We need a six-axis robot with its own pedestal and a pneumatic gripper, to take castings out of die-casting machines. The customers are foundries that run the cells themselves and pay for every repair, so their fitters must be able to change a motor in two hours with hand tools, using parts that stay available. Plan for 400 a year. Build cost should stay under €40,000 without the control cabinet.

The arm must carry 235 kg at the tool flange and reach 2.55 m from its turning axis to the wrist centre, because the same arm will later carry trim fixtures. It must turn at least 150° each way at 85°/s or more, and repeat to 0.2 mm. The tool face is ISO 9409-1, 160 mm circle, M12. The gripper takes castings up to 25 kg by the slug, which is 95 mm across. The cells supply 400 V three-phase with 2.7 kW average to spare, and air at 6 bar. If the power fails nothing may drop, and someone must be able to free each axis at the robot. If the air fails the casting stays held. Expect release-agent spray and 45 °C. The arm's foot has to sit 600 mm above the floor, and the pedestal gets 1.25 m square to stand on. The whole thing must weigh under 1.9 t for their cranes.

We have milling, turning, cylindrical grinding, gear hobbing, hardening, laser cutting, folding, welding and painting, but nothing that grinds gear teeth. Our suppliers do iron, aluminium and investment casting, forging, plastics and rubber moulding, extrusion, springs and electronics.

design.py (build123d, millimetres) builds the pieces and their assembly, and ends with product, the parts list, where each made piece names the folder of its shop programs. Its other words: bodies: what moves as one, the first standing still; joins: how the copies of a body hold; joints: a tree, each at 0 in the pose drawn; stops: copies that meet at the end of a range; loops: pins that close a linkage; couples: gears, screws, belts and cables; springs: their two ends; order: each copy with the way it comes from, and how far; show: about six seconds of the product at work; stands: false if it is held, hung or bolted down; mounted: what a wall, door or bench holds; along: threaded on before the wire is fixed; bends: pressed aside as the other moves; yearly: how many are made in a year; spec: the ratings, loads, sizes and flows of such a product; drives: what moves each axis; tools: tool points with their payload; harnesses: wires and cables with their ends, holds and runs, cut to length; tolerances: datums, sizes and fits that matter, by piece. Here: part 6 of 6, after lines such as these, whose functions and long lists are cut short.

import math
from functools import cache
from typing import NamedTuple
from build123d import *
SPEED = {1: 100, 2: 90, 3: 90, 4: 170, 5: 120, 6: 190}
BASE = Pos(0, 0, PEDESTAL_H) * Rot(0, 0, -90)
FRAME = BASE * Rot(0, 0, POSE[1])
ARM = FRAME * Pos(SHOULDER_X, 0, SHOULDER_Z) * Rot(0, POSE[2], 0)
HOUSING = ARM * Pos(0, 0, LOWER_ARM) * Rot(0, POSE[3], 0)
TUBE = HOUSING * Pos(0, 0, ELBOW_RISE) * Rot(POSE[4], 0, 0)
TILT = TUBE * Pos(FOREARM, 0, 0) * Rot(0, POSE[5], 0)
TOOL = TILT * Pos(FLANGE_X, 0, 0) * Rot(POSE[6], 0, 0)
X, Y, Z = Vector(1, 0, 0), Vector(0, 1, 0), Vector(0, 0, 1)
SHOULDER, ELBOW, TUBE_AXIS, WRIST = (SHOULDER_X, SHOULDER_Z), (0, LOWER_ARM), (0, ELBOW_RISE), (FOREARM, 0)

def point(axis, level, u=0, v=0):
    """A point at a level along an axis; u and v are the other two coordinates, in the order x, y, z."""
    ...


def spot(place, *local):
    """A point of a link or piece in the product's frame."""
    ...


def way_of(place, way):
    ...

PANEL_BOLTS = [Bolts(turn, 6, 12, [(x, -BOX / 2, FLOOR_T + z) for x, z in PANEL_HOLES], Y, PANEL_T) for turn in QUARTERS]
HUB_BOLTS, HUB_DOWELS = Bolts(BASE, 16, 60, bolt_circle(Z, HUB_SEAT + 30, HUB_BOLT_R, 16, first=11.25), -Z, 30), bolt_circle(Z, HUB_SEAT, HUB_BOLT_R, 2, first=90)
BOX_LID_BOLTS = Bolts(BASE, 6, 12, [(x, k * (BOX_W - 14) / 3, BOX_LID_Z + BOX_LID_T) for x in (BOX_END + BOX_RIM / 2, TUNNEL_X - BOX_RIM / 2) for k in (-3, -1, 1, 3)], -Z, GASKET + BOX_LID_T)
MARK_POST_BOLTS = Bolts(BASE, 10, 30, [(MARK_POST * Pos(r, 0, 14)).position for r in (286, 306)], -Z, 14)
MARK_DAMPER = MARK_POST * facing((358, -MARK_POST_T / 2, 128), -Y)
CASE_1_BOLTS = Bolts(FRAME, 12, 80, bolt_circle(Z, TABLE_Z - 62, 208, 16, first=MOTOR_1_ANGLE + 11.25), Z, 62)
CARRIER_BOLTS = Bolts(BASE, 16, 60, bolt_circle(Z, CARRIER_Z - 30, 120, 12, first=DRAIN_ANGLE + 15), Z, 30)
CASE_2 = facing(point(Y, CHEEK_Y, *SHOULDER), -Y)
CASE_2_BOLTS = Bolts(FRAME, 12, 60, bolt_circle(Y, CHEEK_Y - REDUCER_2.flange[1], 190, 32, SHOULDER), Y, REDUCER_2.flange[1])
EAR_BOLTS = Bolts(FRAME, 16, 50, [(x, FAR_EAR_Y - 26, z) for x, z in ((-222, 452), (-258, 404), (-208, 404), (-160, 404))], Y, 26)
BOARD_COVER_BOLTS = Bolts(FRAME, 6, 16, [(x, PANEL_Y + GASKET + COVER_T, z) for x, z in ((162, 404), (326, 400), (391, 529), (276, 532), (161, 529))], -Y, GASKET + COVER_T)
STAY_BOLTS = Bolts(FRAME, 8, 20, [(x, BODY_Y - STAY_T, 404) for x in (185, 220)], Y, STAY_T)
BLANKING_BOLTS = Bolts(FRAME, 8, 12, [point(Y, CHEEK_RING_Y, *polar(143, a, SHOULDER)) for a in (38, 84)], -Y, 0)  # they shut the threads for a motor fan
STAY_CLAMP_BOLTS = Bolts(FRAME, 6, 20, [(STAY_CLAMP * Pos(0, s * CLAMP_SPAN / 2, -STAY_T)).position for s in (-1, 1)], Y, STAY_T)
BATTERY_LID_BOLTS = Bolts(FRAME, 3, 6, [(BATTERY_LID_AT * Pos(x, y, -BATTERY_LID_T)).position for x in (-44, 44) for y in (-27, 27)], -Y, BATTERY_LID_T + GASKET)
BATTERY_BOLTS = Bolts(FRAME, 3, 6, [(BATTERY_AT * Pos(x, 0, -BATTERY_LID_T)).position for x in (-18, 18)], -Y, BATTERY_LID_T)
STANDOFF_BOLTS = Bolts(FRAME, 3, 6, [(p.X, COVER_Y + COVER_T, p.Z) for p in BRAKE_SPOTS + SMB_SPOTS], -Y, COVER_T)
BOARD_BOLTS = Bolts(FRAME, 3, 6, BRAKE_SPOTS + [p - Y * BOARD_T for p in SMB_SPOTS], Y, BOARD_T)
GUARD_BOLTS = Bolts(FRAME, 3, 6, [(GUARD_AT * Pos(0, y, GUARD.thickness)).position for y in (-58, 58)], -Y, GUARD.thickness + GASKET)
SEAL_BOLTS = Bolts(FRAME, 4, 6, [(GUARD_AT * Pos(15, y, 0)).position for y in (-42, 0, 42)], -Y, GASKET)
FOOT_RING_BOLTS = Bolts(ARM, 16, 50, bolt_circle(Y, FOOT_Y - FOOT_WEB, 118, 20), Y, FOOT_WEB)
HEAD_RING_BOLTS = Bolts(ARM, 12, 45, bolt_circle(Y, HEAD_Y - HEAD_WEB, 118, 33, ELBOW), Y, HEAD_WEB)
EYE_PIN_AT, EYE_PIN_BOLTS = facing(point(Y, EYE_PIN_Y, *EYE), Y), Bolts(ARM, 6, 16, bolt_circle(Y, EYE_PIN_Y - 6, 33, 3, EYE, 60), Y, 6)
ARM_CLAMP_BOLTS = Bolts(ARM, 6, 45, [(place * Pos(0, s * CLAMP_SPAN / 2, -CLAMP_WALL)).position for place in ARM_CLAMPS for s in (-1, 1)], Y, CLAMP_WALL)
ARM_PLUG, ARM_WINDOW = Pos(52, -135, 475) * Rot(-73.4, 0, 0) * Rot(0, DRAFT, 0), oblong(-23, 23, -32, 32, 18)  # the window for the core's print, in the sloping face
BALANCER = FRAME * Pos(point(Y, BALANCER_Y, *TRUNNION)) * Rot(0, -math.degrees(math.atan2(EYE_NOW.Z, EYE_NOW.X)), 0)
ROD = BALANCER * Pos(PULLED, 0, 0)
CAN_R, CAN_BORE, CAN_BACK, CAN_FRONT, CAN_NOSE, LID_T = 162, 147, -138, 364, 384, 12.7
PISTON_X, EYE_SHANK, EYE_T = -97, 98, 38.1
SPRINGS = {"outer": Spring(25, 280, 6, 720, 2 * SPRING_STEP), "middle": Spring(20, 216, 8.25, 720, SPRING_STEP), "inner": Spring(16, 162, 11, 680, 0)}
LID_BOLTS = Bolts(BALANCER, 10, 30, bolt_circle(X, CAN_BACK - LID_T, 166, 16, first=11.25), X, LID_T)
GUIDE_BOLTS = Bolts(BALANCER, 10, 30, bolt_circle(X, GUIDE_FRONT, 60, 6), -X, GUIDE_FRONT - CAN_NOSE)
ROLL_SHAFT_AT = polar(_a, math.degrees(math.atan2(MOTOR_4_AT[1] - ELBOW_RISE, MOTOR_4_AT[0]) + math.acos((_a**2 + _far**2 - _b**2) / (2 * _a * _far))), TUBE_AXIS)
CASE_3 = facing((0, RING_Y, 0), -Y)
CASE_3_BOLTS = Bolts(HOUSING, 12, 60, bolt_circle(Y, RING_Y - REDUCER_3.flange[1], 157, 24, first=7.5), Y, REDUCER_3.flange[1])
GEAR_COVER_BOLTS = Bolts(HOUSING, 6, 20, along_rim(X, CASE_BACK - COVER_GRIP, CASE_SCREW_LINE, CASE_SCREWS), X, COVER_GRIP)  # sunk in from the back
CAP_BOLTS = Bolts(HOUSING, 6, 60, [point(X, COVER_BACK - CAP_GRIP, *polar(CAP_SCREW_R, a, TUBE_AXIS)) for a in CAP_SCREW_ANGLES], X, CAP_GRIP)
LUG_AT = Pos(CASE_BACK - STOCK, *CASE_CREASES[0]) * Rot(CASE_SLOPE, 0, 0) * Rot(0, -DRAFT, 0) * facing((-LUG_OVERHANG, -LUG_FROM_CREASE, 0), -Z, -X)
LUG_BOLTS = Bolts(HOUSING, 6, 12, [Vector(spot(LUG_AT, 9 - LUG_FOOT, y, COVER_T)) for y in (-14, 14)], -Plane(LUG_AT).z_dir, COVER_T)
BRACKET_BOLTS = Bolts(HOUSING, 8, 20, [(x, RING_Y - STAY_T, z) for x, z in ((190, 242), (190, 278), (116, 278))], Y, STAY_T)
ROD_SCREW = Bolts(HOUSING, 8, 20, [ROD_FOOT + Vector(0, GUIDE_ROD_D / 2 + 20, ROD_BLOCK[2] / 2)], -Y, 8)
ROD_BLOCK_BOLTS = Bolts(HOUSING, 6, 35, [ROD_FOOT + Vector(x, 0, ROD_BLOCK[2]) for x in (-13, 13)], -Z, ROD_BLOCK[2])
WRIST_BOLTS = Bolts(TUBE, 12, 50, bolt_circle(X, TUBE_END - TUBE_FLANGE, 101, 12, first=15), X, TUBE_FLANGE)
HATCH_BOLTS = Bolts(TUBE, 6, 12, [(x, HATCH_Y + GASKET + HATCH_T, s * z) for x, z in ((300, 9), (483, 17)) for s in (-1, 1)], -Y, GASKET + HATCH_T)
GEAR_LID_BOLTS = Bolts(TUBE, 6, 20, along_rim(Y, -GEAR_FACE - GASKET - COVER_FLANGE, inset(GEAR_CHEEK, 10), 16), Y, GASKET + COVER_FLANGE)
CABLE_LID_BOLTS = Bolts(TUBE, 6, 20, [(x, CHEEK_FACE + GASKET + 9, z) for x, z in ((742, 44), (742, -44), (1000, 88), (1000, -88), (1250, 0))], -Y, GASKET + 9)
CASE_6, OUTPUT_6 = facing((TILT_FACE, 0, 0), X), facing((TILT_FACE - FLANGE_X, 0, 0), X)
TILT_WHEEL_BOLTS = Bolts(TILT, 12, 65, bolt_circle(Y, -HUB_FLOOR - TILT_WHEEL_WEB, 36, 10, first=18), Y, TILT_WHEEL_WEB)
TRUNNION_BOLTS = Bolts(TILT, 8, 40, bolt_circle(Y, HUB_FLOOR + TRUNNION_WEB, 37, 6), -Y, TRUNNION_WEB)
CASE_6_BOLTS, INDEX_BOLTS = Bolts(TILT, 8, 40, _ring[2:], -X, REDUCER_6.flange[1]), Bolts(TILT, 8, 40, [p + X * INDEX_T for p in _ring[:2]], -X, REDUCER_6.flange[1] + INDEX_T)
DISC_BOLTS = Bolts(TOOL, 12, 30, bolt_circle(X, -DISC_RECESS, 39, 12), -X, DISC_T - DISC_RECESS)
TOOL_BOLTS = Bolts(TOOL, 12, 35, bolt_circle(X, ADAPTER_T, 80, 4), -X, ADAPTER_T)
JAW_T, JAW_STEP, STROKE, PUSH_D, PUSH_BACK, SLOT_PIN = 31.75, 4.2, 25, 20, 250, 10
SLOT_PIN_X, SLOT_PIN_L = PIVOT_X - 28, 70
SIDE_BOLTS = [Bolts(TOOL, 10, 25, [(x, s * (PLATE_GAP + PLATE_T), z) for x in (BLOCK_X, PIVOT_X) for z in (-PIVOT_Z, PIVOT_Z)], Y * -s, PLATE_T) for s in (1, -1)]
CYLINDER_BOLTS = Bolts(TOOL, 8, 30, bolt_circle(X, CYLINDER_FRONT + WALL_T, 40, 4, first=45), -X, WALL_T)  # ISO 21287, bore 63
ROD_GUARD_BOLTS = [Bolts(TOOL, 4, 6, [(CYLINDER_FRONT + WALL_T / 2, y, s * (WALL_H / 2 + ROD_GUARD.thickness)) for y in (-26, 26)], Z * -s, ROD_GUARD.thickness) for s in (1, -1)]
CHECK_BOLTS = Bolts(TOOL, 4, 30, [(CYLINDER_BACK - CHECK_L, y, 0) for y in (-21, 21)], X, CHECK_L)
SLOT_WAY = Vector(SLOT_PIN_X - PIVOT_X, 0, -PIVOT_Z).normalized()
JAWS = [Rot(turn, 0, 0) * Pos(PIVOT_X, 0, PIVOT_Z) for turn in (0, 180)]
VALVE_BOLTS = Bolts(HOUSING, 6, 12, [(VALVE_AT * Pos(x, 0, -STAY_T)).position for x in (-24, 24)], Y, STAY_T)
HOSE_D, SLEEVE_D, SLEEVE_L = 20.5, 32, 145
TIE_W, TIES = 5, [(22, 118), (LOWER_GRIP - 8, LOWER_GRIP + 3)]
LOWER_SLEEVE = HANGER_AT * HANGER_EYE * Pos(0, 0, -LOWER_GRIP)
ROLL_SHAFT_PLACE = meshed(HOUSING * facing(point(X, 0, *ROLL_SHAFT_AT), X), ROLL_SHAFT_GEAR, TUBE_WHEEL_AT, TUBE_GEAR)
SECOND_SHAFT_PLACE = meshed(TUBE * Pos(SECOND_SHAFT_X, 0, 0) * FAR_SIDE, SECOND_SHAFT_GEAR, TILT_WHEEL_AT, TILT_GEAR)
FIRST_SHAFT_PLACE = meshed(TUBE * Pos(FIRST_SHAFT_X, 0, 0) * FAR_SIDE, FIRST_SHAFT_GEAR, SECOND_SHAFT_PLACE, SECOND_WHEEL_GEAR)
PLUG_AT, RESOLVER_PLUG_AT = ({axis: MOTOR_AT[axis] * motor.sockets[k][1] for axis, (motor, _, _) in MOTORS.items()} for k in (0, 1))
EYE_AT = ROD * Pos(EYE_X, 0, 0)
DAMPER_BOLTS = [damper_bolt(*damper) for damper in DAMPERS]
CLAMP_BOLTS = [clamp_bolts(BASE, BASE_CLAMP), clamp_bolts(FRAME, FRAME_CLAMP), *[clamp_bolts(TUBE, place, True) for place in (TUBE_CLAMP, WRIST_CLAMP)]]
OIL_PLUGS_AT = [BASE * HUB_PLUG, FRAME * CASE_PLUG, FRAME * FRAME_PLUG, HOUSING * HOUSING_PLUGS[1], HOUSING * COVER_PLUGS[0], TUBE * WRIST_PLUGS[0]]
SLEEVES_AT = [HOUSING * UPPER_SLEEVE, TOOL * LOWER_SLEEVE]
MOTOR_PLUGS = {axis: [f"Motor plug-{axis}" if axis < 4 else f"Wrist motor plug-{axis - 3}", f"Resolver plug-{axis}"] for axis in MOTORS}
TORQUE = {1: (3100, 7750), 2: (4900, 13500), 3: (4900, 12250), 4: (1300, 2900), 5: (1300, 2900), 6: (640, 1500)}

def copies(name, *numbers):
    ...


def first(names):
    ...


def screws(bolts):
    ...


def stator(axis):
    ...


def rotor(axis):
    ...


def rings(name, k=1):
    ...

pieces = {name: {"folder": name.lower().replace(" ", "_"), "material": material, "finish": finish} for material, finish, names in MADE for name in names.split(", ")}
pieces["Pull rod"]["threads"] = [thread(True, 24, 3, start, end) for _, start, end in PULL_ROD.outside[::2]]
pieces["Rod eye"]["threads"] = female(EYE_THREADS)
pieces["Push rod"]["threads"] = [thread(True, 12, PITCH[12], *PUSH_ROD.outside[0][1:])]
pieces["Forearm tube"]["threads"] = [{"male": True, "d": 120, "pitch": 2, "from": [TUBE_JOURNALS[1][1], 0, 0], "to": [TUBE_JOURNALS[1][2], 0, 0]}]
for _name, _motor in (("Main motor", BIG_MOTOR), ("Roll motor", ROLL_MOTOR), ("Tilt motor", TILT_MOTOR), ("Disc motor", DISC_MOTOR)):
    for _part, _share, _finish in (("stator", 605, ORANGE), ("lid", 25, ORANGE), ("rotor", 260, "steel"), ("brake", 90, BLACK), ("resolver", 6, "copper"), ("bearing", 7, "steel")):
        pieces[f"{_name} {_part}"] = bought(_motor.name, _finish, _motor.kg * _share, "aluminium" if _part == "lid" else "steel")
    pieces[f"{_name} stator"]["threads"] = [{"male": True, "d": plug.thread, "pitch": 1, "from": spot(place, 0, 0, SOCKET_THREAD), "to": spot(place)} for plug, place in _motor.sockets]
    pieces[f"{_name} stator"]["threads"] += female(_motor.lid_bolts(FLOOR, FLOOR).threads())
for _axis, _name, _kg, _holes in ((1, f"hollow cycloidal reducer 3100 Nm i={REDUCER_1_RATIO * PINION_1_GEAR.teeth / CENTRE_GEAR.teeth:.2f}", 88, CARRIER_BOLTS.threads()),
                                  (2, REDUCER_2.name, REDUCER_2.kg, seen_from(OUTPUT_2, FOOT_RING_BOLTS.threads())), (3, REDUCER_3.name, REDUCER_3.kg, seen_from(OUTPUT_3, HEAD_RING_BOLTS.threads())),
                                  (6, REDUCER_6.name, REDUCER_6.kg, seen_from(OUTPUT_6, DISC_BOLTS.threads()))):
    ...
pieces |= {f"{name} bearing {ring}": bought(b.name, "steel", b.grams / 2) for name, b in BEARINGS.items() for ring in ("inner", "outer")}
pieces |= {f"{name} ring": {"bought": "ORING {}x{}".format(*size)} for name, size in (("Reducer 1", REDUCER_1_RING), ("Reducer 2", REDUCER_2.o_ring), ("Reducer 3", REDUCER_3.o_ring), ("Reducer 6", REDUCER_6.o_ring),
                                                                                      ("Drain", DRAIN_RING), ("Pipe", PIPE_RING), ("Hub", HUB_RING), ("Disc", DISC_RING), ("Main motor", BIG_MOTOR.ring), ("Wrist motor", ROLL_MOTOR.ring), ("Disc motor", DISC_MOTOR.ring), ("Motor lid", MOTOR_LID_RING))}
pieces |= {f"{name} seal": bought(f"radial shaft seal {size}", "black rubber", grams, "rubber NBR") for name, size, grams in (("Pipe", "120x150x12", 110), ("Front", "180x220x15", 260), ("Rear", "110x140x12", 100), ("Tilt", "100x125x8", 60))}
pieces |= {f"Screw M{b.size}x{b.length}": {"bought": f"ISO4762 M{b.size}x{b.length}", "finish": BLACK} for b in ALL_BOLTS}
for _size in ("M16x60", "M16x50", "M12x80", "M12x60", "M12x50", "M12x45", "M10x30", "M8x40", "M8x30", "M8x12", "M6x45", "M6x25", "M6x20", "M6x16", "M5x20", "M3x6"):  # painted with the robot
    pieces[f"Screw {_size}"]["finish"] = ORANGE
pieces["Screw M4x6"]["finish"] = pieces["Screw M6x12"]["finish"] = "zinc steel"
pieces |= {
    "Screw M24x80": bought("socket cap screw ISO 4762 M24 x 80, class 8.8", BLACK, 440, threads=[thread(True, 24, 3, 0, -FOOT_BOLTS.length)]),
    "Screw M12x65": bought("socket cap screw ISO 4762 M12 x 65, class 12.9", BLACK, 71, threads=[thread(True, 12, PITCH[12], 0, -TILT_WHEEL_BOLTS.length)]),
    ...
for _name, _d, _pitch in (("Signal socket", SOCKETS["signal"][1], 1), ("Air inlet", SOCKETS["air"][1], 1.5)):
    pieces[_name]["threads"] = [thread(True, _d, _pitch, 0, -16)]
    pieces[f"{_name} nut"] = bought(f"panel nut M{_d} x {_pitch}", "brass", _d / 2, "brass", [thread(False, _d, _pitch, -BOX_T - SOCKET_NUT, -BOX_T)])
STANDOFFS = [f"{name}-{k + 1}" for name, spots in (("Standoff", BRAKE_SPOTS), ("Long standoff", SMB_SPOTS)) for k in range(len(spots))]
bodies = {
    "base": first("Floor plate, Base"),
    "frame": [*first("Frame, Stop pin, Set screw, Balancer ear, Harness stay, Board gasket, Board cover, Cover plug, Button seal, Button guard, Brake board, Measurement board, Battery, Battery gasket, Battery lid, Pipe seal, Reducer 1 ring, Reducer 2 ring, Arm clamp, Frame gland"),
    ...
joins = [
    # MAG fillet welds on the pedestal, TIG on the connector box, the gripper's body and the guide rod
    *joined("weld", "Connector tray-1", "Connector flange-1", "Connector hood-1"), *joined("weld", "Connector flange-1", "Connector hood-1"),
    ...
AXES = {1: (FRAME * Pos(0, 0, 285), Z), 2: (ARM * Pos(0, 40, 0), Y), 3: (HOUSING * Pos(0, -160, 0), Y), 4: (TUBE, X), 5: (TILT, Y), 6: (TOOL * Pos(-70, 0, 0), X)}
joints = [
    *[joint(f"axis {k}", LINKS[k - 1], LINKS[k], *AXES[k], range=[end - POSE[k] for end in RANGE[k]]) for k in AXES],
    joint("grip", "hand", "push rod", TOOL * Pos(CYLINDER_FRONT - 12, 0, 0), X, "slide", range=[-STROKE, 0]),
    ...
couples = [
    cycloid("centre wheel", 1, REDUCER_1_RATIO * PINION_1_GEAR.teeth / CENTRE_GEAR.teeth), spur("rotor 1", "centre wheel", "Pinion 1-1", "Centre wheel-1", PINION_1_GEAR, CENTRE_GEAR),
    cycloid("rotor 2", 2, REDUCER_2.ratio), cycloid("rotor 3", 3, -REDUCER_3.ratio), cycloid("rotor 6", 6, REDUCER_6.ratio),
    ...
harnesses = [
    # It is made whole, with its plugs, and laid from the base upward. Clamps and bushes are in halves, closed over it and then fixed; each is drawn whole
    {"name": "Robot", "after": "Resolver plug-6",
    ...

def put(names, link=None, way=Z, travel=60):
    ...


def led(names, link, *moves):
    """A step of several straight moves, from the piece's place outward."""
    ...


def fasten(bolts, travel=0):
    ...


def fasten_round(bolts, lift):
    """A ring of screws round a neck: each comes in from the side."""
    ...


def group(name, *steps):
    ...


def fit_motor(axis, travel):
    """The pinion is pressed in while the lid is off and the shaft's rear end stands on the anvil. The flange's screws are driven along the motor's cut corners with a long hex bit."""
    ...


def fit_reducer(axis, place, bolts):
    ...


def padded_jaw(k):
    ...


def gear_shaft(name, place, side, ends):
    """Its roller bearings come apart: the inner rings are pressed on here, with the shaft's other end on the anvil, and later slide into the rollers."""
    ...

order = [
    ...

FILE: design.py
    group("turret", put("Frame-1"), put("Pipe seal-1", FRAME, -Z, 100), put("@reducer 1", FRAME, -Z, 90), fasten(CASE_1_BOLTS), put("Stop pin-1", FRAME, -Z, 40), put("Set screw-1", FRAME, X, 25),
          put("@hub", FRAME, -Z, 220), fasten(CARRIER_BOLTS)),
    put("Mark post-1", BASE), fasten(MARK_POST_BOLTS), put("Damper-1", BASE * MARK_DAMPER), fasten(DAMPER_BOLTS[0]),
    # Without its motor the frame turns by hand, which brings each of the hub's screws in turn under open air for the torque wrench.
    put("@turret", FRAME, Z, 220), *fasten_round(HUB_BOLTS, 92), put("Pipe guide-1", FRAME), led("Cross pin-1", BASE, Y * -16, Z * 600),
    *fit_motor(1, 90), put("Fill plug-1", FRAME, Z, 20),
    # axis 2, lower arm and balancer
    *fit_reducer(2, FRAME * CASE_2, CASE_2_BOLTS),
    group("lower arm", put("Lower arm-1"), put("Arm plug-1", ARM * ARM_PLUG), put(copies("Buffer", 1, 2, 3, 4), ARM, Y), put("Damper-2", ARM, X), fasten(DAMPER_BOLTS[1]), put("Eye spacer-1", ARM, -Y, 120)),
    put("@lower arm", ARM, -Y, 200), fasten(FOOT_RING_BOLTS), *fit_motor(2, 210), put("Oil plug-3", OIL_PLUGS_AT[2], Z, 20), put("Fill plug-2", FRAME, Y, 20), fasten(BLANKING_BOLTS),
    group("rod guide", put("Rod guide-1"), put("Guide bush-1", BALANCER, -X), put("Guide bush-2", BALANCER, X), put("Rod wiper-1", BALANCER, X)),
    group("piston", put("Pull rod-1"), put("Piston-1", ROD, -X), put("Piston nut-1", ROD, -X)),
    group("eye", put("Rod eye-1"), put(rings("Eye"), ROD, Y), put("Grease nipple-1", ROD)),
    # A spring press drives the piston in until the eye is on the rod, and lets it back onto a split distance sleeve behind the eye. With the lid on, two jack screws
    # take over from the sleeve and set the rod's length for the eye's pin; then they come out.
    group("balancer", put("Balancer housing-1"), put("@rod guide", ROD, X, 200), fasten(GUIDE_BOLTS), *[put(f"{which.title()} spring-1", ROD, -X, 500) for which in SPRINGS], put("@piston", ROD, -X, 620),
          put("@eye", ROD, X), put("Balancer lid-1", ROD, -X), fasten(LID_BOLTS)),
    # The trunnions' bearings are pressed into frame and ear by their outer rings; the trunnions then slide into them.
    put(rings("Trunnion", 1), FRAME, -Y), group("ear", put("Balancer ear-1"), put(rings("Trunnion", 2), FRAME, Y)),
    {**led("@balancer", FRAME, Y * -25, (Z - X) * 400), "turn": {"at": spot(BALANCER), "axis": way_of(BALANCER, Y), "angle": -15}},
    put(copies("Dowel 20", 1, 2), FRAME, -Y), put("@ear", FRAME, -Y), fasten(EAR_BOLTS), put("Eye pin-1", ARM, -Y, 150), fasten(EYE_PIN_BOLTS), put(copies("Jack hole screw", 1, 2), ROD, -X, 20),
    put("Harness stay-1", FRAME, -Y), fasten(STAY_BOLTS),
    # arm housing with the tube and axis 4
    gear_shaft("Roll", ROLL_SHAFT_PLACE, Z, {1: Z, 2: -Z}),
    # The wheel doesn't pass the shaft's inner ring: the two are meshed from the side, and go in together, each in a gripper of its own.
    group("roll gears", put("Tube wheel-1"), put("@Roll shaft", HOUSING, (point(X, 0, *ROLL_SHAFT_AT) - point(X, 0, *TUBE_AXIS)).normalized(), 120)),
    group("gear cover", put("Gear cover-1"), put("Rear seal-1", HOUSING, X), put("Bearing bush-2", HOUSING, X), put("Shaft bearing outer-2", HOUSING, X)),
    group("upper arm", put("Arm housing-1"), put(rings("Front"), HOUSING, X), put("Front seal-1", HOUSING, X), put("Bearing bush-1", HOUSING, -X, 100), put("Shaft bearing outer-1", HOUSING, -X, 100),
          put("Forearm tube-1", HOUSING, X, 530), put("Tube spacer-1", HOUSING, -X, 175), put(rings("Rear"), HOUSING, -X, 165),
          led("Tube key-1", TUBE, Y * 10, X * -130), put("@roll gears", HOUSING, -X, 150), put("Lock nut-1", HOUSING, -X),
          put("Tube guide-1", HOUSING, -X), put("Cross pin-2", TUBE, Z, 20), put(copies("Dowel 10", 1, 2), HOUSING, -X), put("Gear gasket-1", HOUSING, -X), put("@gear cover", HOUSING, -X), fasten(GEAR_COVER_BOLTS), put("Cable lug-1", HOUSING * LUG_AT, Z, 20), fasten(LUG_BOLTS),
          put(["Oil plug-4", "Fill plug-3"], HOUSING, Y, 20), put(["Oil plug-5", "Fill plug-4"], HOUSING, -X, 20),
          *fit_reducer(3, HOUSING * CASE_3, CASE_3_BOLTS), *fit_motor(3, 160), *fit_motor(4, 80)),
    put("@upper arm", ARM, Y, 60), fasten(HEAD_RING_BOLTS),
    # wrist with the axis 6 unit
    gear_shaft("First", FIRST_SHAFT_PLACE, -Z, {3: -Z, 4: Z}),
    group("tool disc", put("Tool disc-1"), put("Dowel 12-1", TOOL, X)),
    group("axis 6 unit", put("Tilt housing-1"), *fit_reducer(6, TILT * CASE_6, CASE_6_BOLTS), put("Index plate-1", TILT, X), fasten(INDEX_BOLTS), *fit_motor(6, 210), put("Motor collar-1", TILT, -X, 30),
          put("Small oil plug-1", TILT, Z, 20), put("Small oil plug-2", TILT, -Z, 20), put("Disc ring-1", TOOL, X), put("@tool disc", TOOL, X), fasten(DISC_BOLTS)),
    group("gear lid", put("Wrist gear lid-1"), put(copies("Bearing bush", 5, 6), TUBE, Y), put(copies("Shaft bearing outer", 4, 6), TUBE, Y), put(["Oil plug-6", "Fill plug-5"], TUBE, -Y, 20)),
    gear_shaft("Second", SECOND_SHAFT_PLACE, Z, {5: -Z, 6: Z}), group("tilt gears", put("@Second shaft"), put("@First shaft", TUBE, -X, 80)),  # they go in meshed, as on axis 4
    # The tilt bearings are pressed onto their hubs by the inner rings, and slide into the fork's eyes while these are warmed to 80 C.
    group("tilt wheel", put("Tilt wheel-1"), put(rings("Tilt", 1), TUBE, Y)), group("tilt trunnion", put("Tilt trunnion-1"), put("Tilt shim-1", TUBE, -Y), put(rings("Tilt", 2), TUBE, -Y)),
    group("wrist", put("Wrist housing-1"), put(copies("Damper", 3, 4), TUBE, X), *map(fasten, DAMPER_BOLTS[2:4]),
          put("Tilt seal-1", TUBE, -Y, 80), put("Tilt seal-2", TUBE, Y),
          put(copies("Bearing bush", 3, 4), TUBE, -Y), put(copies("Shaft bearing outer", 3, 5), TUBE, -Y), put("@axis 6 unit", TILT, X, 320), put("Hub ring-1", TUBE, -Y, 90),
          put("@tilt wheel", TUBE, -Y, 90), fasten(TILT_WHEEL_BOLTS), put("@tilt trunnion", TUBE, Y), fasten(TRUNNION_BOLTS),
          put("@tilt gears", TUBE, -Y, 100), *fit_motor(5, 310),
          put(copies("Dowel 10", 3, 4), TUBE, -Y), put("Gear lid gasket-1", TUBE, -Y), put("@gear lid", TUBE, -Y), fasten(GEAR_LID_BOLTS)),
    put(["Tube plug-1", "Damper-5"], TUBE, -Y), fasten(DAMPER_BOLTS[4]), put("Dowel 8-1", TUBE, X), put("@wrist", TUBE, X), *fasten_round(WRIST_BOLTS, 52),
    # gripper
    padded_jaw(1), padded_jaw(2),
    group("jaws", put("Push rod-1"), put("Slot pin-1", TOOL, Y), put("@jaw 1", TOOL, Y), put("@jaw 2", TOOL, -Y), put(copies("Jaw pin", 1, 2), TOOL, Y),
          put(copies("Jaw spacer", 1, 4), TOOL, Y), put(copies("Jaw spacer", 2, 3), TOOL, -Y), put("Guide block-1", TOOL, Y), put("Guide block-2", TOOL, -Y)),
    group("cylinder", put(first("Air cylinder, Cylinder rod")), put("Check valve-1", TOOL, -X), fasten(CHECK_BOLTS)),
    group("gripper", put("Adapter-1"), put("Side plate-2", TOOL, X), put("Cylinder wall-1", TOOL, Y), put("Side plate-1", TOOL, Y), put(copies("Gusset", 1, 2), TOOL, Y), put(copies("Gusset", 3, 4), TOOL, -Y), put("Hose hanger-1", TOOL, -Z),
          led("@cylinder", TOOL, X * -35, Z * 130), fasten(CYLINDER_BOLTS), put("@jaws", TOOL, X, 210), *map(fasten, SIDE_BOLTS),  # the cylinder's rod is turned onto the push rod
          put(copies("Dowel 6", 1, 2), TOOL, Y), put(copies("Dowel 6", 3, 4), TOOL, -Y), put("Rod guard-1", TOOL, Z, 130), put("Rod guard-2", TOOL, -Z, 130), *map(fasten, ROD_GUARD_BOLTS)),
    put("@gripper", TOOL, X), *[led(name, TOOL, X * 40, side * 300) for name, side in zip(screws(TOOL_BOLTS), (Y, Z, -Y, Y))], put("Hose sleeve-2", TOOL * LOWER_SLEEVE, -Z, 20),

    # dress pack, plugs and the covers that close over the harness
    group("bracket", put("Hose bracket-1"), put(first("Bracket rib, Bracket lip"), HOUSING, Y), put("Valve-1", HOUSING, Y), fasten(VALVE_BOLTS)), put("@bracket", HOUSING, -Y), fasten(BRACKET_BOLTS),
    group("guide rod", put("Guide rod-1"), put("Eyelet-1", HOUSING, X), put("Coil ring-1", HOUSING, X), put("Hose sleeve-1", HOUSING, X, 90)), put("Rod block-1", HOUSING), fasten(ROD_BLOCK_BOLTS), put("@guide rod", HOUSING, Z), fasten(ROD_SCREW),
    *[put(f"Sleeve tie-{2 * k + n}", place, way, travel) for k, (place, (back, front)) in enumerate(zip(SLEEVES_AT, TIES)) for n, way, travel in ((1, -Z, back + 2 * TIE_W), (2, Z, SLEEVE_L - front + TIE_W))],
    *[put(MOTOR_PLUGS[axis], PLUG_AT[axis], Z, 12) for axis in (1, 2, 3, 4)], led(MOTOR_PLUGS[5], TUBE, X * -12, Y * 100), put(MOTOR_PLUGS[6], TUBE, Y, 120),
    put("Trunk clamp-1", BASE, -Z, 200), fasten(CLAMP_BOLTS[0], 200), *[led(names, FRAME, Z * 100, Y * 30 - X * 70, Z * 700) for names in ("Trunk clamp-2", screws(CLAMP_BOLTS[1]))],
    put("Frame gland-1", FRAME, -X, 20), put("Large gland-2", FRAME, -Y, 200),
    put("Arm clamp-1", FRAME, Y, 20), fasten(STAY_CLAMP_BOLTS), led("Arm clamp-2", ARM, Y * 15, Z * -160, Y * -130), led("Arm clamp-3", ARM, Y * 15, Z * 200, Y * -130), fasten(ARM_CLAMP_BOLTS),
    put("Large gland-1", HOUSING, -Y), put("Small gland-1", HOUSING, -X, 20), put("Tube clamp-1", TUBE, Y, 130), fasten(CLAMP_BOLTS[2], 130), put("Wrist clamp-1", TUBE, Y), fasten(CLAMP_BOLTS[3]),
    group("boards", put("Board cover-1"), put("Cover plug-1", FRAME, Y), put(STANDOFFS, FRAME, -Y), fasten(STANDOFF_BOLTS), put(first("Brake board, Measurement board"), FRAME, -Y), fasten(BOARD_BOLTS),
          put("Button seal-1", FRAME, Y), fasten(SEAL_BOLTS), put("Button guard-1", FRAME, Y), fasten(GUARD_BOLTS)),
    put("Board gasket-1", FRAME, Y), put("@boards", FRAME, Y, 80), fasten(BOARD_COVER_BOLTS),
    group("battery", put("Battery lid-1"), put("Battery-1", FRAME, -Y), fasten(BATTERY_BOLTS)), put("Battery gasket-1", FRAME, Y), put("@battery", FRAME, Y), fasten(BATTERY_LID_BOLTS),
    group("rear cap", put("Rear cap-1"), put("Slot grommet-1", HOUSING, X, 70)), put("@rear cap", HOUSING, -X), fasten(CAP_BOLTS),
    put("Hatch gasket-1", TUBE, Y), put("Hatch cover-1", TUBE, Y), fasten(HATCH_BOLTS), put("Cable lid gasket-1", TUBE, Y), put("Wrist cable lid-1", TUBE, Y), fasten(CABLE_LID_BOLTS),
    put("Connector gasket-1", BASE), put("Connector lid-1", BASE), fasten(BOX_LID_BOLTS),
    *[step for k, bolts in enumerate(PANEL_BOLTS, 1) for step in (put(f"Panel-{k}", bolts.link, -Y), fasten(bolts))],
]

product = {
    "name": "Six-axis industrial robot, 235 kg at 2.55 m, on a pedestal, with a die-casting gripper",
    "yearly": 400,
    "pieces": pieces,
    "bodies": bodies,
    "joins": joins,
    "joints": joints,
    "couples": couples,
    "loops": [{"between": ["pull rod", "lower arm"], "at": spot(EYE_AT), "axis": way_of(EYE_AT, Y)},
              *[{"between": [name, "push rod"], "type": "slot", "at": spot(TOOL, SLOT_PIN_X, 0, 0), "axis": way_of(TOOL, Y), "along": way_of(TOOL * place, SLOT_WAY)} for name, place in zip(("upper jaw", "lower jaw"), JAWS)]],
    "bends": [["Hose sleeve-2", "Wrist housing-1"]],
    "stops": [{"joint": "grip", "at": end, "between": first("Cylinder rod, Air cylinder")} for end in (-STROKE, 0)],
    "springs": [{"copy": f"{which.title()} spring-1", "from": ["balancer", spot(BALANCER, CAN_FRONT - spring.back, 0, 0)], "to": ["pull rod", spot(ROD, PISTON_X - spring.back, 0, 0)]} for which, spring in SPRINGS.items()],
    "drives": [*[{"joint": f"axis {k}", "by": [stator(k)[0], rotor(k)], "rated": TORQUE[k][0], "peak": TORQUE[k][1], "speed": SPEED[k], "brake": True} for k in AXES],
               {"joint": "grip", "by": first("Air cylinder, Cylinder rod"), "rated": 3000, "peak": 3300, "speed": 70}],
    "tools": [{"on": "Tool disc-1", "at": spot(TOOL), "payload_kg": 235}],
    "harnesses": harnesses,
    # Each of these pairs is screwed together, reamed for its dowels through the outer piece, and marked to stay a pair.
    "tolerances": {"together": [["Turret hub", "Base"], ["Gear cover", "Arm housing"], ["Wrist gear lid", "Wrist housing"], ["Side plate", "Guide block"]]},
    "order": order,
    "show": [{"move": {"axis 2": 18, "axis 3": -24, "axis 5": 12}, "seconds": 1.2}, {"move": {"grip": -STROKE}, "seconds": 0.4},
             {"move": {"axis 2": -25, "axis 3": -10, "axis 5": 40}, "seconds": 1.2}, {"move": {"axis 1": 100, "axis 4": 45, "axis 6": -90}, "seconds": 1.6},
             {"move": {"axis 2": 10, "axis 3": -5, "axis 4": 0, "axis 5": 80}, "seconds": 1.1}, {"move": {"grip": 0}, "seconds": 0.4},
             {"move": {f"axis {k}": 0 for k in AXES}, "seconds": 1.6}],
    "stands": False,
    "mounted": ["Floor plate-1"],
    "spec": {"grams": 1685000, "volts": 400, "watts": 2700, "mates": [["Tool disc-1", "PCD 160"]], "loads": [{"on": "Tool disc-1", "newtons": 2305, "way": [0, 0, -1], "at": spot(TOOL)}]},
}
